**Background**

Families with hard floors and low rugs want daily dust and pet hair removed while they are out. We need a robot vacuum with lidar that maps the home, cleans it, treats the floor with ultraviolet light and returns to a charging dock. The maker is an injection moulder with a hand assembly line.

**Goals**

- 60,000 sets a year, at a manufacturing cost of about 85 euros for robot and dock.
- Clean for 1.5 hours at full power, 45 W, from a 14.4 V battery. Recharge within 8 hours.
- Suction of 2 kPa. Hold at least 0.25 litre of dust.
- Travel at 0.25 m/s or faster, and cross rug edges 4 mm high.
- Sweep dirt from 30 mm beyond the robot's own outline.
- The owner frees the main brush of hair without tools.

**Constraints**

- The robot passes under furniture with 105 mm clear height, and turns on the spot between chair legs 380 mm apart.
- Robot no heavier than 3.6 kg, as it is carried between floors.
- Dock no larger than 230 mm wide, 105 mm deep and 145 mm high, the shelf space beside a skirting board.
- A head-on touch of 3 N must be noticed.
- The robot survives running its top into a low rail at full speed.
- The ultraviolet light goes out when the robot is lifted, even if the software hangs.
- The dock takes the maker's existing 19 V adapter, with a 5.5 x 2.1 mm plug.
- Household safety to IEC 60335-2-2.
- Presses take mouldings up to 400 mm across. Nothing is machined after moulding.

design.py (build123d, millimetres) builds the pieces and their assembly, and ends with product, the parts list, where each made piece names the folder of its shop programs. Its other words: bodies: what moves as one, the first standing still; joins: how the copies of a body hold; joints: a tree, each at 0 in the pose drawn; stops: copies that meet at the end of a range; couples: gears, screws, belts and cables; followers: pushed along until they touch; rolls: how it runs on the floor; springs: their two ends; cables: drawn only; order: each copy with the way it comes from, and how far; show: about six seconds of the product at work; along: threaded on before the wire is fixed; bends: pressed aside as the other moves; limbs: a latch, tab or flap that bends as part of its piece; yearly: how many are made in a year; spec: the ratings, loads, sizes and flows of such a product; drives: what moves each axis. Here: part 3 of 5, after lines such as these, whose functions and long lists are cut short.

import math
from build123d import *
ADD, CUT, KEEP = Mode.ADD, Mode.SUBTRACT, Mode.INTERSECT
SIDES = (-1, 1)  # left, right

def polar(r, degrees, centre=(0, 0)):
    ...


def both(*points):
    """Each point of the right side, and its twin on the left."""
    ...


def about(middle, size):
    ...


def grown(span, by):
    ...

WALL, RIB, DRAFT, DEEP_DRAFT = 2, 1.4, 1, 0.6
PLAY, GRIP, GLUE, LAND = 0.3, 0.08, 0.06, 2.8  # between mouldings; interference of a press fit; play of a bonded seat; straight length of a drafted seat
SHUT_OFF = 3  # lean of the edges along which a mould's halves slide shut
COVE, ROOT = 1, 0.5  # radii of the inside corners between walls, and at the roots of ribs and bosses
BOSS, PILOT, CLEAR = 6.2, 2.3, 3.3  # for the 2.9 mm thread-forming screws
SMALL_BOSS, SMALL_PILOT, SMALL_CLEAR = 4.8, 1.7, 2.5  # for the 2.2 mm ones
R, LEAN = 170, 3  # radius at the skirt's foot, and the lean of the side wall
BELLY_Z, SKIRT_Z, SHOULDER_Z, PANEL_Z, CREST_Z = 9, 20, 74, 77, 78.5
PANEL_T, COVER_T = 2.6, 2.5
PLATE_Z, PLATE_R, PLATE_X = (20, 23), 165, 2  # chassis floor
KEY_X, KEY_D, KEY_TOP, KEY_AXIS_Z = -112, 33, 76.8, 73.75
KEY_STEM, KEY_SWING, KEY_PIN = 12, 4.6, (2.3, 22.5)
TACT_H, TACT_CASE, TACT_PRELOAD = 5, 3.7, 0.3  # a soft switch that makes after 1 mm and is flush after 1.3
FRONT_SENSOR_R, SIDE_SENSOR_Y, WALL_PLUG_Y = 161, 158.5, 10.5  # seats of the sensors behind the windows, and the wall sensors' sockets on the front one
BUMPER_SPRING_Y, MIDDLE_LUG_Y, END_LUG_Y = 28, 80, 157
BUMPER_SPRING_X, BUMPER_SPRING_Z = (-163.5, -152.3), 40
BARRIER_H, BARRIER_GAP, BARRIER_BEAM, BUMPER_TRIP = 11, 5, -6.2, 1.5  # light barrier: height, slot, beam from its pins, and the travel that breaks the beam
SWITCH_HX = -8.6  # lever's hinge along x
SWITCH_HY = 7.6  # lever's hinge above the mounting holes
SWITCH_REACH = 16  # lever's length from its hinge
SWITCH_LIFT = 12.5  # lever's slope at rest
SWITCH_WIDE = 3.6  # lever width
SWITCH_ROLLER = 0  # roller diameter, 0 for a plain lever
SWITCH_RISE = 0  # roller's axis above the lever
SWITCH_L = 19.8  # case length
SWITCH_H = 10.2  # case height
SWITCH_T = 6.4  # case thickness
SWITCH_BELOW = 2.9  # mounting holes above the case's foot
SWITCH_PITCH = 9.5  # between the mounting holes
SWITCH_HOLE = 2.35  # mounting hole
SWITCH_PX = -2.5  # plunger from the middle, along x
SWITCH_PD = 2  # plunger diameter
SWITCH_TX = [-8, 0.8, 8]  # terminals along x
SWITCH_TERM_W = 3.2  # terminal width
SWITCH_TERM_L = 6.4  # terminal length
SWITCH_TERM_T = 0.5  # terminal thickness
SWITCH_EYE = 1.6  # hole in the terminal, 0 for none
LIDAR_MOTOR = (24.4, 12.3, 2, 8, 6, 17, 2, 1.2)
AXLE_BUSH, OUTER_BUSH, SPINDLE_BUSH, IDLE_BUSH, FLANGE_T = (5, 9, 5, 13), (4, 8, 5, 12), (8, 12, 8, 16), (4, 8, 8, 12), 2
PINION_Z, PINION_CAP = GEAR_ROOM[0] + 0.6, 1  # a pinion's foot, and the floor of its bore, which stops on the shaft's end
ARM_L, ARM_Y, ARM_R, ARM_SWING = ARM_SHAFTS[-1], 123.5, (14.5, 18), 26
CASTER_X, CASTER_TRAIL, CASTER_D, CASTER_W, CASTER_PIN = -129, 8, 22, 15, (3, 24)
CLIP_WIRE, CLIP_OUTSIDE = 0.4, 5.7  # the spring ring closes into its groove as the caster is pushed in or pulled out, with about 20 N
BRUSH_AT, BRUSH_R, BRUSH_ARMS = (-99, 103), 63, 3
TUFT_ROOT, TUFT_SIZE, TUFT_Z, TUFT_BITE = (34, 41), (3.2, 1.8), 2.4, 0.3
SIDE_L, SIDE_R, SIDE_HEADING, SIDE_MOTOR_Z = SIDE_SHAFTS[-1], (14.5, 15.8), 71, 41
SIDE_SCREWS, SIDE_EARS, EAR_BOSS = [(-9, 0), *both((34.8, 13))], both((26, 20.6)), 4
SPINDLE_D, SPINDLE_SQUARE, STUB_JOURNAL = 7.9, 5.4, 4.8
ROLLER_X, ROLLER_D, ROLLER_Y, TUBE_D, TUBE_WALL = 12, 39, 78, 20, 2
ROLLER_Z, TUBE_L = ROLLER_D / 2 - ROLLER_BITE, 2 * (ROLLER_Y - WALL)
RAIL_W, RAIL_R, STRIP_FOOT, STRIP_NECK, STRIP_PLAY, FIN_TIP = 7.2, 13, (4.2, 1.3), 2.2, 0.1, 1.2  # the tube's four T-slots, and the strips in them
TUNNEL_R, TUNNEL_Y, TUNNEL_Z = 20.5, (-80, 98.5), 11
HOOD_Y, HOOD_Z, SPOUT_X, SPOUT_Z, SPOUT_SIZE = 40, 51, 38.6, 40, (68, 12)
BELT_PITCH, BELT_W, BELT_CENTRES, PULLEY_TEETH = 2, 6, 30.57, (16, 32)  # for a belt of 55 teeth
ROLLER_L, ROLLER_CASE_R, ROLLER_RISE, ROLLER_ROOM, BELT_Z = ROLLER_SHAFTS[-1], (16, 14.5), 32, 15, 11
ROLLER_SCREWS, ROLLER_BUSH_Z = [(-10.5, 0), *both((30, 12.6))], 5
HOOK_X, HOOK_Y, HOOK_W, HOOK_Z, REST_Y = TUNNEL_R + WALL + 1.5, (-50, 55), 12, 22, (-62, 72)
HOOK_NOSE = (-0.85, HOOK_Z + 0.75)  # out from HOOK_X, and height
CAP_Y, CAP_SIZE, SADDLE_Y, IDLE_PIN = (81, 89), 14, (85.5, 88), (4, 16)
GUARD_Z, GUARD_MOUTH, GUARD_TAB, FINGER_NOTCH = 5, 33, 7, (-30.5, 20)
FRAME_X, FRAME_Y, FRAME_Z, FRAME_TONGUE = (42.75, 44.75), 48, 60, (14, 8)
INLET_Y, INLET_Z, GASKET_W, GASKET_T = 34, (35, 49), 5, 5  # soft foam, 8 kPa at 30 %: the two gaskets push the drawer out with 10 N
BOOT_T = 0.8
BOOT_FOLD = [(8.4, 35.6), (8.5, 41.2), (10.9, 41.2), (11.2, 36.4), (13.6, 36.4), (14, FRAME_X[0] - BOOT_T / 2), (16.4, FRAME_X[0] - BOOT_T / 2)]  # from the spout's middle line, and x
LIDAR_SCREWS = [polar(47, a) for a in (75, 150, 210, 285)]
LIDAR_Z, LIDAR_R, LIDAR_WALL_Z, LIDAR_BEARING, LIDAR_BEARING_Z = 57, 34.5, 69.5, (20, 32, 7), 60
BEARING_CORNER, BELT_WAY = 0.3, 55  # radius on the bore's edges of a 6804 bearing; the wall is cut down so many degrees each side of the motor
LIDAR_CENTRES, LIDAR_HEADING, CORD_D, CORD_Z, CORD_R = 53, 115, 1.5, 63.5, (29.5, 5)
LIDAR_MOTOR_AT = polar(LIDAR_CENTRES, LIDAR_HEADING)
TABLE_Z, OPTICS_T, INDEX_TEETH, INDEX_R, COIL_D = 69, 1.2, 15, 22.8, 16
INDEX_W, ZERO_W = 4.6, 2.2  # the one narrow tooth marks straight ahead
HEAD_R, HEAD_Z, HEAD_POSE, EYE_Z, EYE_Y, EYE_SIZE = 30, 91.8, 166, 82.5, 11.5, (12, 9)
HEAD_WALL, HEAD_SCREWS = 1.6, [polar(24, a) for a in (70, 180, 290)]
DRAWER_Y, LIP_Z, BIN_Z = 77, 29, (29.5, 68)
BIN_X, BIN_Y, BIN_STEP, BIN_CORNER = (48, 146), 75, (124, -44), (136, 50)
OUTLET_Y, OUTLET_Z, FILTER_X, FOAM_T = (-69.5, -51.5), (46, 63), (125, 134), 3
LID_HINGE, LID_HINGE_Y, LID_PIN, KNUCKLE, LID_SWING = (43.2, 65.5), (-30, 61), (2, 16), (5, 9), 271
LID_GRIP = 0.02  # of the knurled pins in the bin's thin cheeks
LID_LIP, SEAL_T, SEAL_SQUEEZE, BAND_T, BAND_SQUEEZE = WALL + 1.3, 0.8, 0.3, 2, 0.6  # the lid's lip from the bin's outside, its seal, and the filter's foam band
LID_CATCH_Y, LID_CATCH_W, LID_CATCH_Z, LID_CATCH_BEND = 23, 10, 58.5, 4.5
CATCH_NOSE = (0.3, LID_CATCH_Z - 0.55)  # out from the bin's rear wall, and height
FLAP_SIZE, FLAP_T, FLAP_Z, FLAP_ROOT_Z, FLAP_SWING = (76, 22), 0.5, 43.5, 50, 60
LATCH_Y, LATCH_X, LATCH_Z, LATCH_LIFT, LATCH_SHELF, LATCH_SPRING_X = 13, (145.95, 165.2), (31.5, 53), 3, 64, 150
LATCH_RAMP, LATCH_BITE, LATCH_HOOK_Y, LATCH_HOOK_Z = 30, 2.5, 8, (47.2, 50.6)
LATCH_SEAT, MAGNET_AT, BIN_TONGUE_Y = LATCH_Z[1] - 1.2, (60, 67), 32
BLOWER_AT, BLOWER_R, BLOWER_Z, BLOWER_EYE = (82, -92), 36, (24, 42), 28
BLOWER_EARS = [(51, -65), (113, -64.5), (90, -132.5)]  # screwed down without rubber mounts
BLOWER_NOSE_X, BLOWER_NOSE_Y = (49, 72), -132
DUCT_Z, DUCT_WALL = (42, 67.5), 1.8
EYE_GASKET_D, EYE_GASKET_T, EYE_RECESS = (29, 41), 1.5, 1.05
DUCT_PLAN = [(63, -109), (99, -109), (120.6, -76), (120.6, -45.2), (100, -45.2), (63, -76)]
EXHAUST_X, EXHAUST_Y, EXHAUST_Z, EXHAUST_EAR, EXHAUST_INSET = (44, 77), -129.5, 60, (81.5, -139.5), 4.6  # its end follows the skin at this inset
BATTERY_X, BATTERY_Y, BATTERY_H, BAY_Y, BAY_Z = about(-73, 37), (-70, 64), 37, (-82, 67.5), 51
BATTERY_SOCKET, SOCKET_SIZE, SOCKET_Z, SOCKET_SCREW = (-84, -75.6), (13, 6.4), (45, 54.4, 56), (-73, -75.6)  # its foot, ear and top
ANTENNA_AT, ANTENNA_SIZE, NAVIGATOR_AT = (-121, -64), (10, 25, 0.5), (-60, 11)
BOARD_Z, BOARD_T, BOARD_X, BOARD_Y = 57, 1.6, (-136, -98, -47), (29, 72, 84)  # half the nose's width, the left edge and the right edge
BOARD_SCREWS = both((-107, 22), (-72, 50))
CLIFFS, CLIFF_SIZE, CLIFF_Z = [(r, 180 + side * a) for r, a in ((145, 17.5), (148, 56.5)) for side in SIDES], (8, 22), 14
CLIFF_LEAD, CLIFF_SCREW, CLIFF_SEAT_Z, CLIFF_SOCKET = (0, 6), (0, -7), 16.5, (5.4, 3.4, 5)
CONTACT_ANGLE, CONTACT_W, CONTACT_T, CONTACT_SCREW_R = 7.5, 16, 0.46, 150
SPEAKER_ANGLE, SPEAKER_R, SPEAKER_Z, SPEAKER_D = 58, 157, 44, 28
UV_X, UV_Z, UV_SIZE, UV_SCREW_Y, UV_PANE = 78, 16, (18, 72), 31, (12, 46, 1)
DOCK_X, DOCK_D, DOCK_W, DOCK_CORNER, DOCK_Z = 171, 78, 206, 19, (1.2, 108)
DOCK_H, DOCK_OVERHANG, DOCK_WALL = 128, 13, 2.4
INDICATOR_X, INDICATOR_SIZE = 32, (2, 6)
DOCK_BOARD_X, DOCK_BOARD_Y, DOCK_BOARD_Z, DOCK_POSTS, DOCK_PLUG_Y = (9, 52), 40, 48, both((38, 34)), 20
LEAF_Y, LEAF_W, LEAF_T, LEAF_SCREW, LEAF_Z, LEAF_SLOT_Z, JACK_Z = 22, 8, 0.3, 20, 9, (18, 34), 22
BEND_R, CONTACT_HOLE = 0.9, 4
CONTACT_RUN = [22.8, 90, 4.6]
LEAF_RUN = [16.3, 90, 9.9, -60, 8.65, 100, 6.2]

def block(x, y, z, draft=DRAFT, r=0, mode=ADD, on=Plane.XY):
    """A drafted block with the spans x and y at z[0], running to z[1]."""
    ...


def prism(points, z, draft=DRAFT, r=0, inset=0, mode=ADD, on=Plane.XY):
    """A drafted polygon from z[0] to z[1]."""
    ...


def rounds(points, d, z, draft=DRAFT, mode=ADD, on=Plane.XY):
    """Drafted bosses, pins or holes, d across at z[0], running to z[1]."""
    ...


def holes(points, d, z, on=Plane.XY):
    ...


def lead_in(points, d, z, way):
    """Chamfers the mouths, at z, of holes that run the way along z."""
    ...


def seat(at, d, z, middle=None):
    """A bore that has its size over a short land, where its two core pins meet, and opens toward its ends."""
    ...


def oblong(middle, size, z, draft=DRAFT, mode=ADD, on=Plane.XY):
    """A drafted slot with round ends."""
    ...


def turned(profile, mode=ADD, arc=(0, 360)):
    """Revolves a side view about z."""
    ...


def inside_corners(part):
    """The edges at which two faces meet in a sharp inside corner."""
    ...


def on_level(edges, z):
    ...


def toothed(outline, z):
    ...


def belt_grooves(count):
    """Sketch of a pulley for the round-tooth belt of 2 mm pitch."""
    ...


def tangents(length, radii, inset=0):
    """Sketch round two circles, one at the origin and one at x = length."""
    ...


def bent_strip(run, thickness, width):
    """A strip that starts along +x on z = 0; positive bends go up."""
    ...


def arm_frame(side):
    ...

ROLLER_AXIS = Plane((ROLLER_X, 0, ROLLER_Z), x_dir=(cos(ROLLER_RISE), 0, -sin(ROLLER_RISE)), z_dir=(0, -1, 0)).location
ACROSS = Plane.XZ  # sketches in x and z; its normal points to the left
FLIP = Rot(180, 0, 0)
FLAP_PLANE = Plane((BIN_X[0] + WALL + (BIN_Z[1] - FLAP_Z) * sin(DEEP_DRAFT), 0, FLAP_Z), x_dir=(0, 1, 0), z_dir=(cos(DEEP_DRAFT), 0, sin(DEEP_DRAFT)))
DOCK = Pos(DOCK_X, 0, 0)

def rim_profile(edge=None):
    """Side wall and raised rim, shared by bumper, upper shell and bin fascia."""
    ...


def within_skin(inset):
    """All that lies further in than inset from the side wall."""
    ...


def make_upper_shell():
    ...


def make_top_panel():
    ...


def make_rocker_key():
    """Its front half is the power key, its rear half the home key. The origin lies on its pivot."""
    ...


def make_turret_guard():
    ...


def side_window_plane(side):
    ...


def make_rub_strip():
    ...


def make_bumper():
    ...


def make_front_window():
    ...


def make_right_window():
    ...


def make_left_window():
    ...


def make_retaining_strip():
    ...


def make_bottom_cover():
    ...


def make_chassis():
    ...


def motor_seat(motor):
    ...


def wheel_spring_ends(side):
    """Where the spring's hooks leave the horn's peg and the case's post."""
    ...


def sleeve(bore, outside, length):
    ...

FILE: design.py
def make_roller_pulley():
    """Its square dog drives the roller."""
    foot, top, dog = ROLLER_BUSH_Z + FLANGE_T + 0.2, ROLLER_ROOM - 0.2, -1.4
    with BuildPart() as pulley:
        toothed(belt_grooves(PULLEY_TEETH[1]), (foot + 0.6, top - 0.4))
        turned([(4.4, foot + 2.8), (7.4, foot + 2.8), (7.5, top), (4.3, top)], CUT)
        turned([(0, dog), (SPINDLE_D / 2 - 0.06, dog), (SPINDLE_D / 2, foot - LAND), (SPINDLE_D / 2, foot), (5.5, foot), (5.5, foot + 1), (4, foot + 1), (4, top), (STUB_JOURNAL / 2, top), (STUB_JOURNAL / 2, top + WALL), (0, top + WALL)])
        block(about(0, SPINDLE_SQUARE), about(0, SPINDLE_SQUARE), (dog, dog - 6), DEEP_DRAFT, 0.5)
        rounds([(0, 0)], 2.9, (top + WALL, dog - 4.4), DEEP_DRAFT, CUT)
    return pulley.part


def make_roller_tube():
    """The roller's pieces lie about z, which points to the left."""
    (wide, high), r = STRIP_FOOT, TUBE_D / 2
    with BuildPart() as tube:
        with BuildSketch():
            Circle(r)
            with PolarLocations(RAIL_R / 2, 4):
                Rectangle(RAIL_R, RAIL_W)
            Circle(r - TUBE_WALL, mode=CUT)
            with PolarLocations(r + STRIP_PLAY + high / 2, 4):
                Rectangle(high + STRIP_PLAY, wide + 2 * STRIP_PLAY, mode=CUT)
            with PolarLocations(RAIL_R, 4):
                Rectangle(2 * (RAIL_R - r - high), STRIP_NECK + STRIP_PLAY, mode=CUT)
        extrude(amount=TUBE_L / 2, both=True)
    return tube.part


def roller_plug(hub_r):
    """Its flange shuts the ends of the tube's slots."""
    bore = TUBE_D / 2 - TUBE_WALL - 0.02
    turned([(0, 0), (TUBE_D / 2, 0), (RAIL_R, -1), (RAIL_R, -WALL), (bore, -WALL), (bore - 0.07, -8), (bore - 0.4, -10), (bore - 1.4, -10), (bore - 1.5, -WALL), (hub_r + 0.1, -WALL), (hub_r, -10), (0, -10)])


def make_drive_plug():
    with BuildPart() as plug:
        roller_plug(5)
        block(about(0, SPINDLE_SQUARE + 0.15), about(0, SPINDLE_SQUARE + 0.15), (0, -8), DEEP_DRAFT, 0.4, CUT)
    return plug.part


def make_idle_plug():
    with BuildPart() as plug:
        roller_plug(4)
        rounds([(0, 0)], 7, (0, CAP_Y[0] - FLANGE_T - ROLLER_Y - PLAY), 0)
        seat((0, 0), IDLE_PIN[0] - GRIP, (-10, 1))
    return plug.part


STRIP_L = TUBE_L - 4 * STRIP_PLAY


def strip_section(reach, tip):
    """A blade along +x, whose T-foot slides into a slot of the tube."""
    (wide, high), root, neck = STRIP_FOOT, TUBE_D / 2 + STRIP_PLAY, STRIP_NECK / 2
    half = [(root, wide / 2), (root + high, wide / 2), (root + high, neck), (RAIL_R, neck), (reach, tip / 2)]
    return half + [(x, -y) for x, y in half[::-1]]


def make_roller_fin():
    with BuildPart() as fin:
        prism(strip_section(ROLLER_Z, FIN_TIP), about(0, STRIP_L), 0)
    return fin.part


def make_end_cap():
    length = CAP_Y[1] - CAP_Y[0]
    with BuildPart() as cap:
        block(about(0, CAP_SIZE - 0.1), about(0, CAP_SIZE - 0.1), (length, 0), DEEP_DRAFT, 4)
        depth = IDLE_BUSH[2] - FLANGE_T + PLAY
        seat((0, 0), IDLE_BUSH[1] - GRIP, (0, depth), depth - LAND / 2)
    return cap.part


def make_roller_guard():
    floor, r = GUARD_Z + WALL, TUNNEL_R + WALL
    y = (TUNNEL_Y[0] + 0.4, TUNNEL_Y[1])
    with BuildPart() as guard:
        prism([(ROLLER_X - r - 3, TUNNEL_Z), (ROLLER_X - r + 1.5, GUARD_Z), (ROLLER_X + r - 1.5, GUARD_Z), (ROLLER_X + r + 3, TUNNEL_Z)], (R, -R), 0, on=ACROSS)
        block((-R, R), y, (TUNNEL_Z, GUARD_Z), mode=KEEP)
        with BuildPart(mode=CUT):
            prism([(ROLLER_X - r + 1, TUNNEL_Z), (ROLLER_X - r + 3.5, floor), (ROLLER_X + r - 3.5, floor), (ROLLER_X + r - 1, TUNNEL_Z)], (R, -R), 0, on=ACROSS)
            block((-R, R), grown(y, -1.4), (TUNNEL_Z, GUARD_Z), mode=KEEP)
        block(about(ROLLER_X, GUARD_MOUTH), grown((-ROLLER_Y, ROLLER_Y), -0.2), (GUARD_Z, floor), 0, 1, CUT)
        block(about(ROLLER_X, 10), about(CAP_Y[1] - 2.2, WALL), (floor, ROLLER_Z - CAP_SIZE / 2))  # carries the end cap
        block(about(ROLLER_X, 10), about(CAP_Y[1] + 1.1, WALL), (floor, ROLLER_Z))  # and keeps it in
        root, tip = TUNNEL_Z - 1, HOOK_Z + 3.3
        hook = [(0.05, root), (1.35, root), (1.1, tip), (0.4, tip), (HOOK_NOSE[0], HOOK_Z + 1.1), HOOK_NOSE, (-0.1, HOOK_Z - 0.22)]  # 30 degrees on, 38 off
        for hook_y in HOOK_Y:
            block((ROLLER_X - HOOK_X - GUARD_TAB, ROLLER_X - HOOK_X), about(hook_y, HOOK_W + 2), (TUNNEL_Z, TUNNEL_Z - 2.4), 0, 1.5)  # a finger pulls it down with 7 N
            for side in SIDES:
                block(about(ROLLER_X + side * HOOK_X, 4.8), about(hook_y, HOOK_W + 4), (TUNNEL_Z, TUNNEL_Z - 3), 0)
                with BuildPart():
                    prism([(ROLLER_X + side * (HOOK_X + x), z) for x, z in hook], about(-hook_y, HOOK_W), 0, on=ACROSS)
                    block((-R, R), about(hook_y, HOOK_W - 2), (root, tip), SHUT_OFF, mode=KEEP)
                block((ROLLER_X + side * (HOOK_X - 1.6), ROLLER_X + side * (HOOK_X + 0.16)), about(hook_y, HOOK_W - 1.7), (GUARD_Z, TUNNEL_Z), mode=CUT)
    return guard.part


SQUEEGEE = [(0, 0), (0, -1.2), (1.6, -1.2), (-1.4, -GUARD_Z), (-0.2, -GUARD_Z), (3, -1.2), (4.5, -1.2), (4.5, 0)]  # its lip rides on the floor


def make_squeegee():
    with BuildPart() as lip:
        prism(SQUEEGEE, about(0, 2 * ROLLER_Y), 0)
    return lip.part


def foam_sheet(size, r, thickness, frame=0):
    """A die-cut pad with rounded corners; with frame, a gasket of that width round an opening of the size."""
    with BuildPart() as foam:
        block(*(about(0, side + 2 * frame) for side in size), (0, thickness), 0, r + frame)
        if frame:
            block(*(about(0, side) for side in size), (0, thickness), 0, r, CUT)
    return foam.part


def make_throat_boot():
    """Its sleeve is bonded on the spout and its flange on the frame; the folds between take up the float."""
    half = (SPOUT_SIZE[0] - SPOUT_SIZE[1]) / 2
    with BuildSketch(Plane((0, half, SPOUT_Z), x_dir=(0, 0, 1), z_dir=(0, 1, 0))) as fold:
        with BuildLine():
            FilletPolyline(*BOOT_FOLD, radius=0.9)
            offset(amount=BOOT_T / 2, side=Side.BOTH, kind=Kind.INTERSECTION)
        make_face()
    with BuildPart() as boot:
        extrude(fold.sketch, 2 * half, dir=(0, -1, 0))
        revolve(fold.sketch, Axis((0, half, SPOUT_Z), (-1, 0, 0)), 180)
        add(boot.part.rotate(Axis((0, 0, SPOUT_Z), (1, 0, 0)), 180))
    return boot.part


def make_throat_frame():
    """It slides down into the chassis's grooves, with the roller unit."""
    (front, rear), (low, top) = FRAME_X, PLATE_Z
    with BuildPart() as frame:
        block((-FRAME_Y, FRAME_Y), (top, FRAME_Z), FRAME_X, 0, on=Plane.YZ)
        for side in SIDES:
            block(about(side * FRAME_TONGUE[0], FRAME_TONGUE[1]), (low + PLAY, top), FRAME_X, 0, on=Plane.YZ)
        block(grown((-FRAME_Y, FRAME_Y), -3.2), (FRAME_Z - WALL, FRAME_Z), (front, front - 7), DEEP_DRAFT, on=Plane.YZ)
        fillet(inside_corners(frame.part).sort_by(SortBy.LENGTH)[-1], COVE)
        block((-INLET_Y, INLET_Y), INLET_Z, FRAME_X, 0, 4, CUT, Plane.YZ)
    return frame.part


THROAT_GASKET = ((2 * INLET_Y, INLET_Z[1] - INLET_Z[0]), 4, GASKET_T, GASKET_W)
OUTLET_GASKET = ((OUTLET_Y[1] - OUTLET_Y[0], OUTLET_Z[1] - OUTLET_Z[0]), 3, GASKET_T, GASKET_W)


def make_throat_gasket():
    return foam_sheet(*THROAT_GASKET)


def make_outlet_gasket():
    return foam_sheet(*OUTLET_GASKET)

# Lidar, from the floor under its axis


def make_lidar_base():
    floor, bore = LIDAR_Z + WALL, (LIDAR_BEARING[0] - GLUE) / 2
    with BuildPart() as base:
        turned([(LIDAR_R - WALL, floor), (LIDAR_R, floor), (LIDAR_R - 0.2, LIDAR_WALL_Z), (LIDAR_R - WALL + 0.2, LIDAR_WALL_Z)])
        prism([(0, 0), *(polar(2 * LIDAR_R, a) for a in about(LIDAR_HEADING, 2 * BELT_WAY))], (floor + 1.5, LIDAR_WALL_Z), -DRAFT, mode=CUT)  # way for the belt
        with BuildSketch(Plane.XY.offset(LIDAR_Z)) as plan:
            Circle(LIDAR_R)
            for (x, y), d in [(LIDAR_MOTOR_AT, LIDAR_MOTOR[0] + 2)] + [(p, 9) for p in LIDAR_SCREWS]:
                SlotCenterPoint((x * 0.75, y * 0.75), (x, y), d)
        extrude(plan.sketch, WALL)
        fillet(inside_corners(base.part).sort_by(SortBy.LENGTH)[-1], COVE)
        turned([(0, floor), (bore + 1.4, floor), (bore + 1.3, LIDAR_BEARING_Z), (bore, LIDAR_BEARING_Z, BEARING_CORNER), (bore, LIDAR_BEARING_Z + LAND), (bore - 0.06, LIDAR_BEARING_Z + 6), (bore - 0.4, LIDAR_BEARING_Z + 6.6), (0, LIDAR_BEARING_Z + 6.6)])
        fillet(on_level(inside_corners(base.part), floor).sort_by(SortBy.LENGTH)[-1], ROOT)
        rounds([(0, 0)], COIL_D + 0.05, (LIDAR_Z + 1.2, TABLE_Z), -DRAFT, CUT)
        rounds([(0, 0)], COIL_D - 4, (LIDAR_Z, floor), -DRAFT, CUT)
        for k in range(INDEX_TEETH):
            with Locations(Rot(0, 0, 180 + 360 / INDEX_TEETH * k)):
                block(about(INDEX_R, RIB), about(0, INDEX_W if k else ZERO_W), (floor, floor + 3), 0)
        holes(LIDAR_SCREWS, CLEAR, (LIDAR_Z, floor))
        holes([polar(28, a) for a in (0, 240)], 3, (LIDAR_Z, floor))  # drains
        with Locations(Pos(*LIDAR_MOTOR_AT, LIDAR_Z) * Rot(0, 0, LIDAR_HEADING)):
            motor_seat(LIDAR_MOTOR)
    return base.part


def cord_groove(r):
    """A round-bottomed groove whose flanks open outward."""
    half = CORD_D / 2 + 0.02
    with BuildSketch(Plane.XZ.shift_origin((r, 0, CORD_Z))) as section:
        with BuildLine():
            ThreePointArc((0, -half), (-half, 0), (0, half))
            Polyline((0, half), (1, half + 0.2), (1, -half - 0.2), (0, -half))
        make_face()
    revolve(section.sketch, Axis.Z, mode=CUT)


def make_lidar_table():
    bore, under, rim = (LIDAR_BEARING[1] + GLUE) / 2, TABLE_Z - WALL, CORD_R[0] + 0.3
    with BuildPart() as table:
        hub = [(bore + WALL, under, COVE), (bore + 1.85, LIDAR_BEARING_Z + 0.5), (bore + 0.4, LIDAR_BEARING_Z + 0.5), (bore + 0.06, LIDAR_BEARING_Z + 1), (bore, under - LAND), (bore, under), (bore - 1.5, under)]
        turned([(bore - 1.6, TABLE_Z), (rim, TABLE_Z), (rim, CORD_Z - WALL), (rim - 2.3, CORD_Z - WALL), (rim - 2.4, under, COVE), *hub])
        cord_groove(CORD_R[0])
        holes(HEAD_SCREWS, SMALL_CLEAR, (under, TABLE_Z))
        with Locations(Rot(0, 0, 125)):
            block(about(INDEX_R, 7), about(0, 5), (under, TABLE_Z), 0, mode=CUT)  # for the optical fork
    return table.part


def make_lidar_pulley():
    with BuildPart() as pulley:
        turned([(1 - GRIP / 2, CORD_Z - 2.5), (2.6, CORD_Z - 2.5), (2.6, CORD_Z - 1.5), (CORD_R[1] + 0.3, CORD_Z - 1.5), (CORD_R[1] + 0.3, CORD_Z + 1.5), (1 - GRIP / 2, CORD_Z + 1.5)])
        rounds([(0, 0)], 4.8, (CORD_Z + 1.5, CORD_Z + 1.5 + PINION_CAP))  # stops on the shaft's end
        lead_in([(0, 0)], LIDAR_MOTOR[2] - GRIP, CORD_Z - 2.5, 1)
        cord_groove(CORD_R[1])
    return pulley.part


def make_lidar_head():
    """It looks along +x."""
    wall = HEAD_WALL
    with BuildPart() as head:
        turned([(0, HEAD_Z), (HEAD_R - 0.4, HEAD_Z, 1.5), (HEAD_R, TABLE_Z), (HEAD_R - wall, TABLE_Z), (HEAD_R - wall - 0.4, HEAD_Z - wall, COVE), (0, HEAD_Z - wall)])
        rounds(HEAD_SCREWS, SMALL_BOSS - 0.4, (TABLE_Z + OPTICS_T, HEAD_Z - wall), -DEEP_DRAFT)
        holes(HEAD_SCREWS, SMALL_PILOT, (TABLE_Z + OPTICS_T, TABLE_Z + OPTICS_T + 5.4))
        for side in SIDES:
            block(about(side * EYE_Y, EYE_SIZE[0]), about(EYE_Z, EYE_SIZE[1]), (20, HEAD_R + 1), -DRAFT, 3, CUT, Plane.YZ)
    return head.part


# Bin drawer

BIN_PLAN = [(BIN_X[0], BIN_STEP[1]), BIN_STEP, (BIN_STEP[0], -BIN_Y), (BIN_CORNER[0], -BIN_Y), *both((BIN_X[1], BIN_CORNER[1])), (BIN_CORNER[0], BIN_Y), (BIN_X[0], BIN_Y)]


def within_bin(inset):
    with BuildPart() as solid:
        prism(BIN_PLAN, (BIN_Z[1], BIN_Z[0] + inset), DEEP_DRAFT, 3, inset)
    return solid.part


def make_bin():
    floor, top = BIN_Z[0] + WALL, BIN_Z[1] - 3.2
    with BuildPart() as tub:
        add(within_bin(0))
        for side in SIDES:  # tongues that locate the fascia for welding
            block((BIN_X[1] - 1, BIN_X[1] + 1.6), about(side * BIN_TONGUE_Y, 2), BIN_Z[::-1], DEEP_DRAFT)
        (x, z), (d, width) = LID_HINGE, KNUCKLE
        for y in LID_HINGE_Y:  # cheeks of the lid's hinges
            for side in SIDES:
                block((x - d / 2, BIN_X[0] + 1), (y + side * (width / 2 + 0.2), y + side * LID_PIN[1] / 2), (BIN_Z[1], z - d / 2))
        holes([LID_HINGE], LID_PIN[0] - LID_GRIP, (-R, R), ACROSS)
        block((BIN_X[1] - 1, BIN_X[1] + 0.9), about(LID_CATCH_Y, LID_CATCH_W), (BIN_Z[1], LID_CATCH_Z), DEEP_DRAFT)  # the lid's catch hooks under it
        add(within_bin(WALL), mode=CUT)
        fillet(on_level(inside_corners(tub.part), floor), COVE)
        block((BIN_STEP[0] - 6, FILTER_X[1] + 2.2), (BIN_STEP[1] + 0.6, BIN_STEP[1] + 2.6), (floor, top), DEEP_DRAFT)
        for x in (FILTER_X[0] - FOAM_T - 1, FILTER_X[1] + 1):  # grooves for the filters
            for y in ((BIN_STEP[1] + 1.5, BIN_STEP[1] + 6), (BIN_Y - 6, BIN_Y - 1)):
                block(about(x, 1.8), y, (floor, top), DEEP_DRAFT)
        block((-INLET_Y, INLET_Y), INLET_Z, (BIN_X[0] - 1, BIN_X[0] + 3), 0, 4, CUT, Plane.YZ)
        block(OUTLET_Y, OUTLET_Z, (BIN_STEP[0] - 1, BIN_STEP[0] + 3), 0, 3, CUT, Plane.YZ)
        rounds([MAGNET_AT], 9.6, (floor, floor + 3), 0)
        holes([MAGNET_AT], 6.15, (BIN_Z[0], BIN_Z[0] + 3.2))
    return tub.part


def make_bin_lid():
    """Suction draws it onto the bin's rim. It folds right back onto the front wall, so that no stop loads its hinges."""
    top, rear, (x, z), (d, width) = BIN_Z[1], BIN_X[1], LID_HINGE, KNUCKLE
    catch = [(1.2, top), (2.7, top), (2.4, LID_CATCH_Z - 3), (1.4, LID_CATCH_Z - 3), (CATCH_NOSE[0], LID_CATCH_Z - 1), CATCH_NOSE, (1.1, LID_CATCH_Z + 0.25)]  # 30 degrees on, 45 off
    with BuildPart() as lid:
        prism(BIN_PLAN, (top, top + WALL), 0, 3)
        with BuildPart():
            prism(BIN_PLAN, (top, top - 3), 0, 3, LID_LIP)
            prism(BIN_PLAN, (top, top - 3), 0, 3 - RIB, LID_LIP + RIB, CUT)
        block((BIN_STEP[0] + LID_LIP + 0.3, BIN_STEP[0] + LID_LIP + 2.1), (BIN_STEP[1], BIN_Y - LID_LIP - 0.5), (top, top - 3), 0)  # presses on the filter's band
        block((100, 128), (BIN_Y - 3, BIN_Y + 1.4), (top, top + WALL), 0, 1)  # thumb grip
        for y in LID_HINGE_Y:
            block(about(x, d), about(y, width), (top, z - d / 2))
            prism([(x - d / 2, top), (x - d / 2, top + 0.6), (x - 0.6, top + WALL), (BIN_X[0] + 1, top + WALL), (BIN_X[0] + 1, top)], about(-y, width), 0, on=ACROSS)
        holes([LID_HINGE], LID_PIN[0] + 0.2, (-R, R), ACROSS)
        block((rear - 2, rear + 4), about(LID_CATCH_Y, LID_CATCH_W + 5), (top, top + WALL), 0, 1)
        block((rear - PLAY, rear + 1.2), about(LID_CATCH_Y, LID_CATCH_W + PLAY), (top, top + WALL), 0, mode=CUT)
        with BuildPart():
            prism([(rear + out, level) for out, level in catch], about(-LID_CATCH_Y, LID_CATCH_W + 1), 0, on=ACROSS)
            block((0, R), about(LID_CATCH_Y, LID_CATCH_W), (top, LID_CATCH_Z - 4), SHUT_OFF, mode=KEEP)
    return lid.part


SEAL_Z = (BIN_Z[1] - 3.4, BIN_Z[1] - 3.4 + SEAL_T)


def make_lid_seal():
    """A sleeve on the lid's lip, with a fin that wipes the bin's wall and lies on the partition and the filter's band."""
    with BuildPart() as seal:
        prism(BIN_PLAN, SEAL_Z, 0, 3, WALL - SEAL_SQUEEZE)
        prism(BIN_PLAN, (SEAL_Z[1], BIN_Z[1]), 0, 3, LID_LIP - SEAL_T)
        prism(BIN_PLAN, (SEAL_Z[0], BIN_Z[1]), 0, 3, LID_LIP, CUT)
    return seal.part


def make_inlet_flap():
    """It hangs from its bonded top edge: the air lifts it, and it keeps the dust in when the bin is out."""
    with BuildPart() as flap:
        block(*(about(0, size) for size in FLAP_SIZE), (0, FLAP_T), 0, 2, on=FLAP_PLANE)
    return flap.part


def make_bin_fascia():
    back, low = BIN_X[1] - 1, BIN_Z[0] + 0.5
    with BuildPart() as fittings:
        for side in SIDES:
            block(about(side * (LATCH_Y + 1.3), WALL), (low, LATCH_SHELF + WALL), (R, back), DEEP_DRAFT, on=Plane.YZ)
            block((side * 7.3, side * (LATCH_Y + 1)), (low, LATCH_Z[0] + 0.1), (R, back), DEEP_DRAFT, on=Plane.YZ)
            block(about(side * 4.1, 1.8), (LATCH_SHELF - 2.5, LATCH_SHELF + 1), (R, back), DEEP_DRAFT, on=Plane.YZ)  # seat of the spring
            for z in (low + 4, LID_CATCH_Z - 7):
                block((side * (LATCH_Y + 1), side * (BIN_CORNER[1] - 2)), about(z, WALL), (R, back), DEEP_DRAFT, on=Plane.YZ)
        block(about(0, 2 * LATCH_Y + 2), (LATCH_SHELF - 0.2, LATCH_SHELF + WALL), (R, back), DEEP_DRAFT, on=Plane.YZ)
        block(about(0, 2 * LATCH_Y + 2), about(LATCH_Z[1] + LATCH_LIFT + 1, WALL), (R, LATCH_SPRING_X + 7), DEEP_DRAFT, on=Plane.YZ)  # upper stop of the latch
        add(within_skin(WALL / 2), mode=KEEP)
        add(within_bin(0), mode=CUT)
        for side in SIDES:
            prism([(side * BIN_TONGUE_Y + s * w, z) for s, w, z in ((-1, 0.7, BIN_Z[0]), (1, 0.7, BIN_Z[0]), (1, 1.1, BIN_Z[1]), (-1, 1.1, BIN_Z[1]))], (back, BIN_X[1] + 1.8), DEEP_DRAFT, mode=CUT, on=Plane.YZ)
    with BuildPart() as fascia:
        turned(rim_profile(), arc=(-40, 40))
        block(about(0, 2 * (DRAWER_Y - PLAY)), (LIP_Z, 90), (135, R + 1), DEEP_DRAFT, mode=KEEP, on=Plane.YZ)
        add(fittings.part)
        crossings = inside_corners(fascia.part).filter_by(GeomType.LINE)
        fillet([edge for edge in crossings if edge.length > 3 * WALL and abs(edge.center().Y) > LATCH_Y], COVE)  # the spring's seat stays square
        fillet(inside_corners(fascia.part).filter_by(GeomType.LINE, reverse=True), ROOT)
        block(about(0, 2 * LATCH_Y - 4), (LATCH_Z[0] + 3, LATCH_Z[1] + 1), (LATCH_X[1] - 0.5, R + 1), -DRAFT, 3, CUT, Plane.YZ)
    return fascia.part


def latch_window():
    """The way by which the mould's core reaches the back of the latch's bar."""
    with BuildPart() as way:
        block(grown((-LATCH_HOOK_Y, LATCH_HOOK_Y), 0.7), grown(LATCH_HOOK_Z, 0.7), (LATCH_X[0], LATCH_X[1] - WALL), SHUT_OFF, on=Plane.YZ)
        block((-LATCH_Y, LATCH_Y), (0, LATCH_HOOK_Z[1]), LATCH_X, DEEP_DRAFT, mode=KEEP, on=Plane.YZ)
    return way.part


def make_bin_latch():
    """A finger in its pocket lifts the tooth over the chassis's lip, and hooks behind the bar to draw the bin out. The tooth's ramps lift it as the bin is pushed home."""
    (front, rear), (low, top), tip = LATCH_X, LATCH_Z, LIP_Z - LATCH_BITE
    toe = rear - 1.6 - (low - tip) / math.tan(math.radians(LATCH_RAMP))
    with BuildPart() as latch:
        block((-LATCH_Y, LATCH_Y), LATCH_Z, (rear, front), DEEP_DRAFT, 1, on=Plane.YZ)
        block(grown((-LATCH_Y, LATCH_Y), -WALL), (low + WALL, LATCH_SEAT - 1.5), (rear, front + WALL), DEEP_DRAFT, 1, CUT, Plane.YZ)
        with BuildPart():
            prism([(rear, low + 1), (rear, tip), (rear - 1.6, tip), (toe, low), (toe, low + 1)], (-8, 8), 0, on=ACROSS)
            block((-7, 7), (tip - 1, low + 2), (rear, front), DEEP_DRAFT, mode=KEEP, on=Plane.YZ)
            for side in SIDES:
                block(about(side * 2.9, 3.6), (tip - 1, low + 2), (rear - WALL, front), -DEEP_DRAFT, mode=CUT, on=Plane.YZ)
        block(grown((-LATCH_HOOK_Y, LATCH_HOOK_Y), -PLAY), (LATCH_HOOK_Z[0] + PLAY, LATCH_HOOK_Z[1]), (rear, rear - WALL), 0, on=Plane.YZ)
        add(latch_window(), mode=CUT)
        block((-3.3, 3.3), (LATCH_SEAT - 0.04, top + 1), (front, LATCH_SPRING_X + 3.2), DEEP_DRAFT, mode=CUT, on=Plane.YZ)  # seat of the spring
    return latch.part


# Both filters are squeezed between the partition and the wall, so they stay in when the bin is emptied.
FILTER_Y, FILTER_Z = (BIN_STEP[1] + 2.4, BIN_Y - 2.2), (BIN_Z[0] + WALL, BIN_Z[1] - 3)
FILTER_FRAME = [grown(span, BAND_SQUEEZE - BAND_T) for span in (FILTER_Y, FILTER_Z)]
FOAM_FILTER = ((FILTER_Y[1] - FILTER_Y[0] + 2 * BAND_SQUEEZE, FILTER_Z[1] - FILTER_Z[0]), 1, FOAM_T)


def make_foam_filter():
    return foam_sheet(*FOAM_FILTER)


# Ducts


def make_inlet_duct():
    low, top = DUCT_Z
    floor = low + EYE_RECESS + DUCT_WALL
    with BuildPart() as duct:
        prism(DUCT_PLAN, (top, low), -DEEP_DRAFT, 3)
        for x, y in BLOWER_EARS[::2]:
            with BuildSketch(Plane.XY.offset(low)) as ear:
                SlotCenterPoint(((x + BLOWER_AT[0]) / 2, (y + BLOWER_AT[1]) / 2), (x, y), 8)
            extrude(ear.sketch, WALL)
        rounds([BLOWER_AT], EYE_GASKET_D[1] + 5, (low, floor), 0)
        with BuildPart(mode=CUT) as room:
            prism(DUCT_PLAN, (top, floor), DEEP_DRAFT, 3, DUCT_WALL)
            fillet(room.edges().group_by(Axis.Z)[0], COVE)
        holes([BLOWER_AT], EYE_GASKET_D[1] + 1, (low, low + EYE_RECESS))
        holes([BLOWER_AT], BLOWER_EYE, (low, floor))
        holes(BLOWER_EARS[::2], CLEAR, (low, low + WALL))
        block(OUTLET_Y, OUTLET_Z, (DUCT_PLAN[2][0] - 3, DUCT_PLAN[2][0] + 1), 0, 3, CUT, Plane.YZ)
    return duct.part


def make_eye_gasket():
    return sleeve(*EYE_GASKET_D, EYE_GASKET_T)


def make_duct_lid():
    top = DUCT_Z[1]
    with BuildPart() as lid:
        prism(DUCT_PLAN, (top, top + DUCT_WALL), 0, 3)
        with BuildPart():
            prism(DUCT_PLAN, (top, top - 1.5), 0, 3, DUCT_WALL + 0.1)
            prism(DUCT_PLAN, (top, top - 1.5), 0, 3, DUCT_WALL + 1.3, CUT)
    return lid.part


def nose_way():
    """The exhaust duct's opening for the blower's nose."""
    with BuildPart() as way:
        block(grown(BLOWER_NOSE_X, 0.15), (EXHAUST_Y - 4, 0), (BLOWER_Z[1] + PLAY, PLATE_Z[0]), -SHUT_OFF)
    return way.part


def make_exhaust_duct():
    """A hood from the blower's nose to the vents; the chassis is its floor."""
    foot = PLATE_Z[1]
    with BuildPart() as duct:
        block(EXHAUST_X, (-R, EXHAUST_Y), (foot, EXHAUST_Z), DEEP_DRAFT)
        add(within_skin(EXHAUST_INSET), mode=KEEP)
        rounds([EXHAUST_EAR], 9.6, (foot, foot + EAR_BOSS + WALL))
        with BuildPart(mode=CUT) as room:
            block(grown(EXHAUST_X, -WALL), (-R, EXHAUST_Y - WALL), (foot, EXHAUST_Z - WALL), DEEP_DRAFT, COVE + 0.5)
            fillet(room.edges().group_by(Axis.Z)[-1], COVE)
        add(nose_way(), mode=CUT)
        rounds([EXHAUST_EAR], BOSS + 0.3, (foot, foot + EAR_BOSS), DEEP_DRAFT, CUT)
        holes([EXHAUST_EAR], CLEAR, (foot, foot + EAR_BOSS + WALL))
    return duct.part


MUFFLER = ((28, EXHAUST_Z - WALL - PLATE_Z[1]), 1, 6)


def make_muffler():
    return foam_sheet(*MUFFLER)


# Contacts and boards


def make_charging_contact():
    """The origin lies at the end next to its screw."""
    with BuildPart() as contact:
        bent_strip(CONTACT_RUN, CONTACT_T, CONTACT_W)
        holes([(CONTACT_HOLE, 0)], SMALL_CLEAR, (0, CONTACT_T))
    return contact.part


def make_dock_leaf():
    with BuildPart() as leaf:
        bent_strip(LEAF_RUN, LEAF_T, LEAF_W)
        holes([(CONTACT_HOLE, 0)], SMALL_CLEAR, (0, LEAF_T))
    return leaf.part


def make_light_pipe():
    top = DOCK_H - DOCK_BOARD_Z - BOARD_T - 2.5
    with BuildPart() as pipe:
        block(about(0, INDICATOR_SIZE[1] + 2), (0, top - WALL), about(0, INDICATOR_SIZE[0] - 0.1), 0)
        block(about(0, INDICATOR_SIZE[1] - 1.5), (top - WALL, top), about(0, INDICATOR_SIZE[0] - 0.1), 0)
    return pipe.part


(_front, _step, _rear), (_narrow, _left, _right) = BOARD_X, BOARD_Y
MAIN_OUTLINE = [(_front, -_narrow), (_step - 14, -_narrow), (_step - 14, -46), (_step, -46), (_step, -_left), (_rear, -_left), (_rear, _right), (_step, _right), (_step, 46), (_step - 14, 46), (_step - 14, _narrow), (_front, _narrow)]
UV_OUTLINE = [(x * UV_SIZE[0] / 2, y * UV_SIZE[1] / 2) for x, y in ((-1, -1), (1, -1), (1, 1), (-1, 1))]
DOCK_OUTLINE = [(DOCK_BOARD_X[0], -DOCK_BOARD_Y), (DOCK_BOARD_X[1], -DOCK_BOARD_Y), (DOCK_BOARD_X[1], DOCK_BOARD_Y), (DOCK_BOARD_X[0], DOCK_BOARD_Y)]
BOARD_CORNER = 1.5


def bare_board(outline, screws, d):
    with BuildPart() as board:
        prism(outline, (0, BOARD_T), 0, BOARD_CORNER)
        holes(screws, d, (0, BOARD_T))
    return board.part


def make_main_board():
    return bare_board(MAIN_OUTLINE, BOARD_SCREWS, 3.2)


def make_uv_board():
    return bare_board(UV_OUTLINE, both((0, UV_SCREW_Y)), 2.7)


def make_dock_board():
    return bare_board(DOCK_OUTLINE, DOCK_POSTS, 3.2)


# Bought parts, drawn simply to their sizes


def screw(d, length, head_d, head_h, tapping):
    tip = (0.3, 0.8 * d) if tapping else (0.38 * d, 0.12 * d)
    with BuildPart() as part:
        turned([(0, -length), (tip[0], -length), (d / 2, tip[1] - length), (d / 2, 0), (head_d / 2, 0), (head_d / 2, 0.55 * head_h), (0.32 * head_d, head_h), (0, head_h)])
        for turn in (0, 90):
            with Locations((0, 0, head_h)):
                Box(d, 0.22 * d, head_h, rotation=(0, 0, turn), mode=CUT)
    return part.part


def dowel(d, length):
    with BuildPart() as pin:
        turned([(0, 0), (0.4 * d, 0), (d / 2, d / 10), (d / 2, length - d / 10), (0.4 * d, length), (0, length)])
    return pin.part


def disc(d, z):
    with BuildPart() as part:
        rounds([(0, 0)], d, z, 0)
    return part.part


def make_clip():
    """An open ring of round spring wire."""
    with BuildPart() as clip:
        with BuildSketch(Plane.XZ):
            with Locations(((CLIP_OUTSIDE - CLIP_WIRE) / 2, 0)):
                Circle(CLIP_WIRE / 2)
        revolve(axis=Axis.Z, revolution_arc=310)
    return clip.part


def motor_can(motor, encoder=False):
    d, length, shaft, _, boss, pitch, thread, high = motor
    with BuildPart() as can:
        turned([(0, high), (boss / 2, high), (boss / 2, 0), (d / 2, 0, 0.9), (d / 2, 3 - length), (d / 2 - 0.5, 3 - length), (d / 2 - 0.5, -length), (0, -length)])
        for side in SIDES:
            block(about(side * d / 3, 0.5), about(0, 2.5), (-length, -length - 2.5), 0)  # terminals
        if encoder:
            rounds([(0, 0)], d - 1, (-length - 1.4, -length - 2.6), 0)  # Hall board
            block((-4, 4), (6.5, 10), (-length - 2.6, -length - 5.6), 0)  # its socket
        holes([(0, 0)], shaft + 0.04, (-length - 3 if encoder else 2 - length, 2))
        holes(both((0, pitch / 2)), thread, (-3.6, 0))
    return can.part


def motor_shaft(motor, encoder=False):
    _, length, shaft, out, *_ = motor
    with BuildPart() as rotor:
        rounds([(0, 0)], shaft, (-length - 3 if encoder else 2.2 - length, out), 0)
        if encoder:
            rounds([(0, 0)], 10, (-length - 3, -length - 5.2), 0)  # eight-pole magnet
    return rotor.part


def make_switch_case():
    top = SWITCH_H - SWITCH_BELOW
    with BuildPart() as case:
        with Locations((0, top - SWITCH_H / 2, SWITCH_T / 2)):
            Box(SWITCH_L, SWITCH_H, SWITCH_T)
        chamfer(case.edges().filter_by(Axis.Z), 0.4)
        with Locations((-SWITCH_PITCH / 2, 0, SWITCH_T / 2), (SWITCH_PITCH / 2, 0, SWITCH_T / 2)):
            Cylinder(SWITCH_HOLE / 2, SWITCH_T, mode=Mode.SUBTRACT)
        with Locations((SWITCH_PX, top - 1.4, SWITCH_T / 2)):
            Box(SWITCH_PD + 0.9, 2.8, SWITCH_PD + 0.1, mode=Mode.SUBTRACT)  # the plunger's guide
        with Locations((SWITCH_HX, SWITCH_HY, SWITCH_T / 2)):
            Cylinder(0.65, SWITCH_WIDE + 0.2, mode=Mode.SUBTRACT)  # groove for the lever's hinge
        with BuildSketch(Plane.XY.offset(SWITCH_T - 1.2)):
            with Locations((0, top - SWITCH_H / 2)):
                Rectangle(SWITCH_L, SWITCH_H)
                Rectangle(SWITCH_L - 0.4, SWITCH_H - 0.4, mode=Mode.SUBTRACT)
        extrude(amount=0.15, mode=Mode.SUBTRACT)  # joint of case and cover
    return case.part


def make_switch_lever():
    under = (SWITCH_PX - SWITCH_HX) * math.tan(math.radians(SWITCH_LIFT)) + SWITCH_HY  # the lever's height over the plunger
    foot = SWITCH_H - SWITCH_BELOW - 1
    with BuildPart() as lever:
        with Locations(Location((SWITCH_HX, SWITCH_HY, SWITCH_T / 2), (0, 0, SWITCH_LIFT))):
            Cylinder(0.6, SWITCH_WIDE)  # rolled end, the hinge
            with Locations((SWITCH_REACH / 2, 0, 0)):
                Box(SWITCH_REACH, 0.3, SWITCH_WIDE)
            if SWITCH_ROLLER:
                with Locations((SWITCH_REACH, SWITCH_RISE / 2 + 0.3, SWITCH_WIDE / 2 - 0.15), (SWITCH_REACH, SWITCH_RISE / 2 + 0.3, 0.15 - SWITCH_WIDE / 2)):
                    Box(2, SWITCH_RISE + 0.9, 0.3)  # ears
                with Locations((SWITCH_REACH, SWITCH_RISE, 0)):
                    Cylinder(SWITCH_ROLLER / 2, SWITCH_WIDE - 0.6)
                    Cylinder(0.6, SWITCH_WIDE + 0.4)
        with Locations(Location((SWITCH_PX, (under - 0.1 + foot) / 2, SWITCH_T / 2), (90, 0, 0))):
            Cylinder(SWITCH_PD / 2, under - 0.1 - foot)  # the plunger, which follows the lever
    return lever.part


def make_switch_terminals():
    with BuildPart() as tabs:
        with Locations(*[(x, -SWITCH_BELOW - SWITCH_TERM_L / 2, SWITCH_T / 2) for x in SWITCH_TX]):
            Box(SWITCH_TERM_T, SWITCH_TERM_L, SWITCH_TERM_W)
        if SWITCH_EYE:
            with Locations(*[Location((x, -SWITCH_BELOW - SWITCH_TERM_L + 2.2, SWITCH_T / 2), (0, 90, 0)) for x in SWITCH_TX]):
                Cylinder(SWITCH_EYE / 2, 2, mode=Mode.SUBTRACT)
    return tabs.part


def make_light_barrier():
    """A fork whose beam is upright, on a foot with two holes; its socket looks to the rear."""
    with BuildPart() as fork:
        block((-2.5, 3), (-7.5, 7.5), (0, BOARD_T), 0, 1)
        block((BARRIER_BEAM - 2, 3), (-3, 3), (0, BARRIER_H), 0)
        block((BARRIER_BEAM - 2, -2.5), (-3, 3), about(BARRIER_H / 2, BARRIER_GAP), 0, mode=CUT)
        block((3, 6), about(0, CLIFF_SOCKET[0]), about(BARRIER_H / 2, CLIFF_SOCKET[1]), 0)
        holes(both((0, SWITCH_PITCH / 2)), SWITCH_HOLE, (0, BOARD_T))
    return fork.part


def flanged_bush(bore, outside, length, flange):
    """The origin lies on the flange's underside, and the body runs to -z."""
    with BuildPart() as bush:
        turned([(bore / 2, FLANGE_T), (flange / 2, FLANGE_T), (flange / 2, 0), (outside / 2, 0), (outside / 2, FLANGE_T - length + 0.3), (outside / 2 - 0.3, FLANGE_T - length), (bore / 2, FLANGE_T - length)])
    return bush.part


def make_tact_case():
    with BuildPart() as case:
        block((-3, 3), (-3, 3), (0, TACT_CASE), 0, 0.3)
        holes([(0, 0)], 3.6, (0.8, TACT_CASE))
    return case.part


def make_battery():
    """Eight 18650 cells in shrink wrap."""
    with BuildPart() as pack:
        block(BATTERY_X, (BELLY_Z + COVER_T, BELLY_Z + COVER_T + BATTERY_H), (-BATTERY_Y[1], -BATTERY_Y[0]), 0, 9, on=ACROSS)
    return pack.part


def make_battery_socket():
    """It looks down into the battery's bay."""
    (x, y), (foot, ear, top) = BATTERY_SOCKET, SOCKET_Z
    with BuildPart() as socket:
        block(about(x, SOCKET_SIZE[0]), about(y, SOCKET_SIZE[1]), (foot, top), 0)
        block((x, SOCKET_SCREW[0] + 3), about(y, SOCKET_SIZE[1] - 1), (ear, top), 0, 1)
        holes([SOCKET_SCREW], SMALL_CLEAR, (ear, top))
    return socket.part


def make_antenna():
    with BuildPart() as antenna:
        block(about(0, ANTENNA_SIZE[0]), about(0, ANTENNA_SIZE[1]), (0, ANTENNA_SIZE[2]), 0)
    return antenna.part


def make_blower_case():
    (low, top), (x, y) = BLOWER_Z, BLOWER_AT
    with BuildPart() as case:
        with Locations(BLOWER_AT):
            turned([(0, top), (BLOWER_R, top, 2), (BLOWER_R, low, 2), (17, low), (17, low - 10, 1), (0, low - 10)])
        block(BLOWER_NOSE_X, (BLOWER_NOSE_Y, y), BLOWER_Z, 0)
        for ear in BLOWER_EARS:
            with BuildSketch(Plane.XY.offset(top - WALL)) as lug:
                SlotCenterPoint(((ear[0] + x) / 2, (ear[1] + y) / 2), ear, 8)
            extrude(lug.sketch, WALL)
        holes([(x - 1, y - 1.5)], 2 * BLOWER_R - 7, (low + 1.5, top - 1.5))
        block(grown(BLOWER_NOSE_X, -1.5), (BLOWER_NOSE_Y, y), grown(BLOWER_Z, -1.5), 0, mode=CUT)
        holes([BLOWER_AT], BLOWER_EYE, (top - 2, top))
        holes([BLOWER_AT], 3.04, (low - 8, low + 2))
        holes(BLOWER_EARS, CLEAR, (top - WALL, top))
    return case.part


def make_impeller():
    low, top = BLOWER_Z
    with BuildPart() as impeller:
        turned([(0, low - 7.8), (1.5, low - 7.8), (1.5, low + 2), (29, low + 2), (29, low + 3.2), (7, low + 3.2), (2, low + 9), (0, low + 9)])
        with PolarLocations(20.5, 9):
            with Locations(Rot(0, 0, 50)):
                block((-10, 10), about(0, 1), (low + 3, top - 3), 0)
    return impeller.part


def make_optics():
    """Laser, lens and line sensor on their round board, with the turning coil and the optical fork."""
    top = TABLE_Z + OPTICS_T
    with BuildPart() as optics:
        rounds([(0, 0)], 2 * HEAD_R - 5, (TABLE_Z, top), 0)
        block((-12, 10), (-17, 17), (top, EYE_Z + 6), 0, 2)
        with BuildPart():
            for side in SIDES:
                block(about(side * EYE_Y, EYE_SIZE[0] + 2), about(EYE_Z, EYE_SIZE[1] + 2), (8, HEAD_R), 0, 3, on=Plane.YZ)
            rounds([(0, 0)], 2 * HEAD_R - 4.4, (top, HEAD_Z), 0, KEEP)
        rounds([(0, 0)], 9, (TABLE_Z, LIDAR_BEARING_Z + 1), 0)
        with Locations(Rot(0, 0, 125)):
            block(about(INDEX_R, 6.4), about(0, 4.4), (TABLE_Z, LIDAR_Z + 3), 0)
            block(about(INDEX_R, 2.8), about(0, 5), (LIDAR_Z, LIDAR_Z + 6.5), 0, mode=CUT)
        holes(HEAD_SCREWS, SMALL_CLEAR, (TABLE_Z, top))
    return optics.part


def make_inner_ring():
    bore, _, width = LIDAR_BEARING
    with BuildPart() as ring:
        turned([(bore / 2, 0, BEARING_CORNER), (bore / 2 + 1.9, 0), (bore / 2 + 1.9, width), (bore / 2, width, BEARING_CORNER)])
    return ring.part


def make_lidar_coil():
    with BuildPart() as part:
        turned([(0, LIDAR_Z + 1.2), (COIL_D / 2, LIDAR_Z + 1.2), (COIL_D / 2, TABLE_Z - 2.6), (5.3, TABLE_Z - 2.6), (5.3, LIDAR_Z + 2.6), (0, LIDAR_Z + 2.6)])
    return part.part


def belt_line(radii, centres):
    return tangents(centres, radii).face().outer_wire()


def make_lidar_belt():
    path = belt_line(CORD_R, LIDAR_CENTRES)
    with BuildPart() as belt:
        with BuildSketch(Plane(path @ 0, z_dir=path % 0)) as cord:
            Circle(CORD_D / 2)
        sweep(cord.sketch, path)
    return belt.part


def make_roller_belt():
    """Drawn to the roots of its teeth."""
    radii = [n * BELT_PITCH / (2 * math.pi) for n in PULLEY_TEETH]
    with BuildPart() as belt:
        extrude(tangents(BELT_CENTRES, radii, -0.38), BELT_W / 2, both=True)
        extrude(tangents(BELT_CENTRES, radii, 0.25), BELT_W / 2, both=True, mode=CUT)
    return belt.part


def make_bristle_row():
    with BuildPart() as row:
        prism(strip_section(ROLLER_D / 2, STRIP_NECK), about(0, STRIP_L), 0)
        with Locations(*[(0, 0, 5 * k - 72.5) for k in range(30)]):
            block((RAIL_R, ROLLER_D), (-10, 10), about(0, 1.2), 0, mode=CUT)
    return row.part


def make_tuft():
    """It is set 0.3 mm into the floor, and drawn bent up by it."""
    (root, neck), (width, thick) = TUFT_ROOT, TUFT_SIZE
    with BuildPart() as tuft:
        top = TUFT_Z + thick
        prism([(root, TUFT_Z), (neck + 1, TUFT_Z), (neck + 10, 0), (BRUSH_R, -TUFT_BITE), (BRUSH_R, 0.9), (neck + 10, 1.6), (neck + 1, top), (root, top)], (-9, 9), 0, on=ACROSS)
        prism([(root, -width / 2), (neck + 1, -width / 2), (BRUSH_R, -4), (BRUSH_R, 4), (neck + 1, width / 2), (root, width / 2)], (0, top), 0, mode=KEEP)
    return tuft.part


def make_pleated_filter():
    """A frame round a zigzag of paper."""
    y, z = FILTER_FRAME
    count, (front, rear), (left, right) = 28, FILTER_X, grown(y, -1)
    fold = [(front + 0.5 + (rear - front - 1.7) * (k % 2), left + (right - left) * k / count) for k in range(count + 1)]
    with BuildPart() as cartridge:
        block(y, z, FILTER_X, 0, on=Plane.YZ)
        block(grown(y, -1.5), grown(z, -1.5), FILTER_X, 0, mode=CUT, on=Plane.YZ)
        prism(fold + [(x + 0.7, across) for x, across in fold[::-1]], grown(z, -1), 0)
    return cartridge.part


def make_filter_band():
    with BuildPart() as band:
        block(*(grown(span, BAND_T) for span in FILTER_FRAME), FILTER_X, 0, BAND_T, on=Plane.YZ)
        block(*FILTER_FRAME, FILTER_X, 0, mode=CUT, on=Plane.YZ)
    return band.part

def make_cliff_sensor():
    """An infrared emitter and receiver on either side of a divider."""
    with BuildPart() as sensor:
        oblong((0, 0), CLIFF_SIZE, (CLIFF_Z, PLATE_Z[0]), 0)
        block(*(about(middle, size) for middle, size in zip(CLIFF_LEAD, CLIFF_SOCKET)), (PLATE_Z[0], PLATE_Z[0] + CLIFF_SOCKET[2]), 0)
        holes([(0, 0.5), (0, 6.8)], 5, (CLIFF_Z, CLIFF_Z + 1))
        holes([CLIFF_SCREW], 4.8, (CLIFF_Z, CLIFF_SEAT_Z))
        holes([CLIFF_SCREW], SMALL_CLEAR, (CLIFF_Z, PLATE_Z[0]))
    return sensor.part


def sensor_board(size, eyes, sockets=()):
    """A small board whose eyes look along +z, with sockets (place and width) on its back."""
    with BuildPart() as sensor:
        block(about(0, size[0]), about(0, size[1]), (-1, 0), 0)
        rounds(eyes, 3.6, (0, 2), 0)
        for x, width in sockets:
            block(about(x, width), about(0, CLIFF_SOCKET[1]), (-1, -5), 0)
    return sensor.part


def make_speaker():
    with BuildPart() as speaker:
        turned([(0, -1.8), (5, -1.8), (12, -0.2), (12, 0), (SPEAKER_D / 2, 0), (SPEAKER_D / 2, -1), (11, -2.6), (6.75, -2.6), (6.75, -5), (0, -5)])
    return speaker.part


def make_uv_pane():
    with BuildPart() as pane:
        block(about(0, UV_PANE[0]), about(0, UV_PANE[1]), (0, UV_PANE[2]), 0)
    return pane.part


def make_jack():
    """Panel socket 5.5 x 2.1."""
    with BuildPart() as jack:
        turned([(0, -13), (3.25, -13), (3.25, -8), (4, -8), (4, 0), (5, 0), (5, 2), (2.8, 2), (2.8, -7), (1, -7), (1, 0), (0, 0)])
    return jack.part


def make_jack_nut():
    with BuildPart() as nut:
        with BuildSketch() as plan:
            RegularPolygon(6.5, 6, major_radius=False)
            Circle(4, mode=CUT)
        extrude(plan.sketch, 4)
    return nut.part


def make_foot():
    with BuildPart() as pad:
        turned([(0, 0), (4, 0), (3.35, -2.2), (0, -2.2)])
    return pad.part


# Places of the copies. Where there is a left and a right one, the left comes first.


def at(points, z, frame=Location(), turn=Location()):
    return [frame * Pos(x, y, z) * turn for x, y in points]


def in_arms(points, z, turn=Location()):
    return [place for side in SIDES for place in at(points, z, arm_frame(side), turn)]


def on_line(stations):
    return [(x, 0) for x in stations]


def motor_screws(motor):
    return both((0, motor[5] / 2))


HERE, AHEAD, ORIGIN = Location(), Plane.YZ.location, [(0, 0)]  # AHEAD turns z to +x
LEAN_OUT = Rot(0, DEEP_DRAFT, 0)  # onto a drafted wall
ARM_END = [(ARM_L, 0)]
CASTER, BRUSH = Pos(CASTER_X, 0, 0), Pos(*BRUSH_AT, 0) * Rot(0, 0, SIDE_HEADING)
CASTER_AXLE = Pos(CASTER_X + CASTER_TRAIL, 0, CASTER_D / 2) * ACROSS.location
END_CAP = Plane((ROLLER_X, CAP_Y[0], ROLLER_Z), x_dir=(1, 0, 0), z_dir=(0, 1, 0)).location
IDLE_END = ROLLER_AXIS * FLIP * Pos(0, 0, ROLLER_Y)
LIDAR_DRIVE, LIDAR_ROTOR = Pos(*LIDAR_MOTOR_AT, LIDAR_Z) * Rot(0, 0, LIDAR_HEADING), Rot(0, 0, HEAD_POSE)
TACTS = at([(KEY_X + side * KEY_STEM, 0) for side in SIDES], BOARD_Z + BOARD_T)
SIDE_SENSORS = [side_window_plane(side).offset(SIDE_SENSOR_Y - 2).location for side in SIDES]
BUMPER_SPRINGS = at(both((BUMPER_SPRING_X[0], BUMPER_SPRING_Y)), BUMPER_SPRING_Z, turn=AHEAD)
WHEEL_SPRINGS = [Plane(horn, z_dir=post - horn).location for horn, post in map(wheel_spring_ends, SIDES)]
WHEEL_MOTORS = [arm_frame(-1), arm_frame(1) * Rot(0, 0, 180)]  # sockets up
DUCT_FACE = Pos(DUCT_PLAN[2][0], sum(OUTLET_Y) / 2, DUCT_Z[1]) * LEAN_OUT.inverse()
DOCK_BACK = DOCK * Pos(DOCK_D, 0, DOCK_Z[1]) * LEAN_OUT * Pos(0, 0, JACK_Z - DOCK_Z[1]) * AHEAD
LID_PINS = [Pos(LID_HINGE[0], y + LID_PIN[1] / 2, LID_HINGE[1]) * ACROSS.location for y in LID_HINGE_Y]
LEAVES = at(both((LEAF_SCREW + CONTACT_HOLE, LEAF_Y)), LEAF_Z, DOCK, Rot(0, 0, 180))

if __name__ == "__main__":
    chassis, bottom_cover, upper_shell, top_panel = make_chassis(), make_bottom_cover(), make_upper_shell(), make_top_panel()
    turret_guard, rocker_key, bumper, retaining_strip = make_turret_guard(), make_rocker_key(), make_bumper(), make_retaining_strip()
    front_window, left_window, right_window, rub_strip = make_front_window(), make_left_window(), make_right_window(), make_rub_strip()
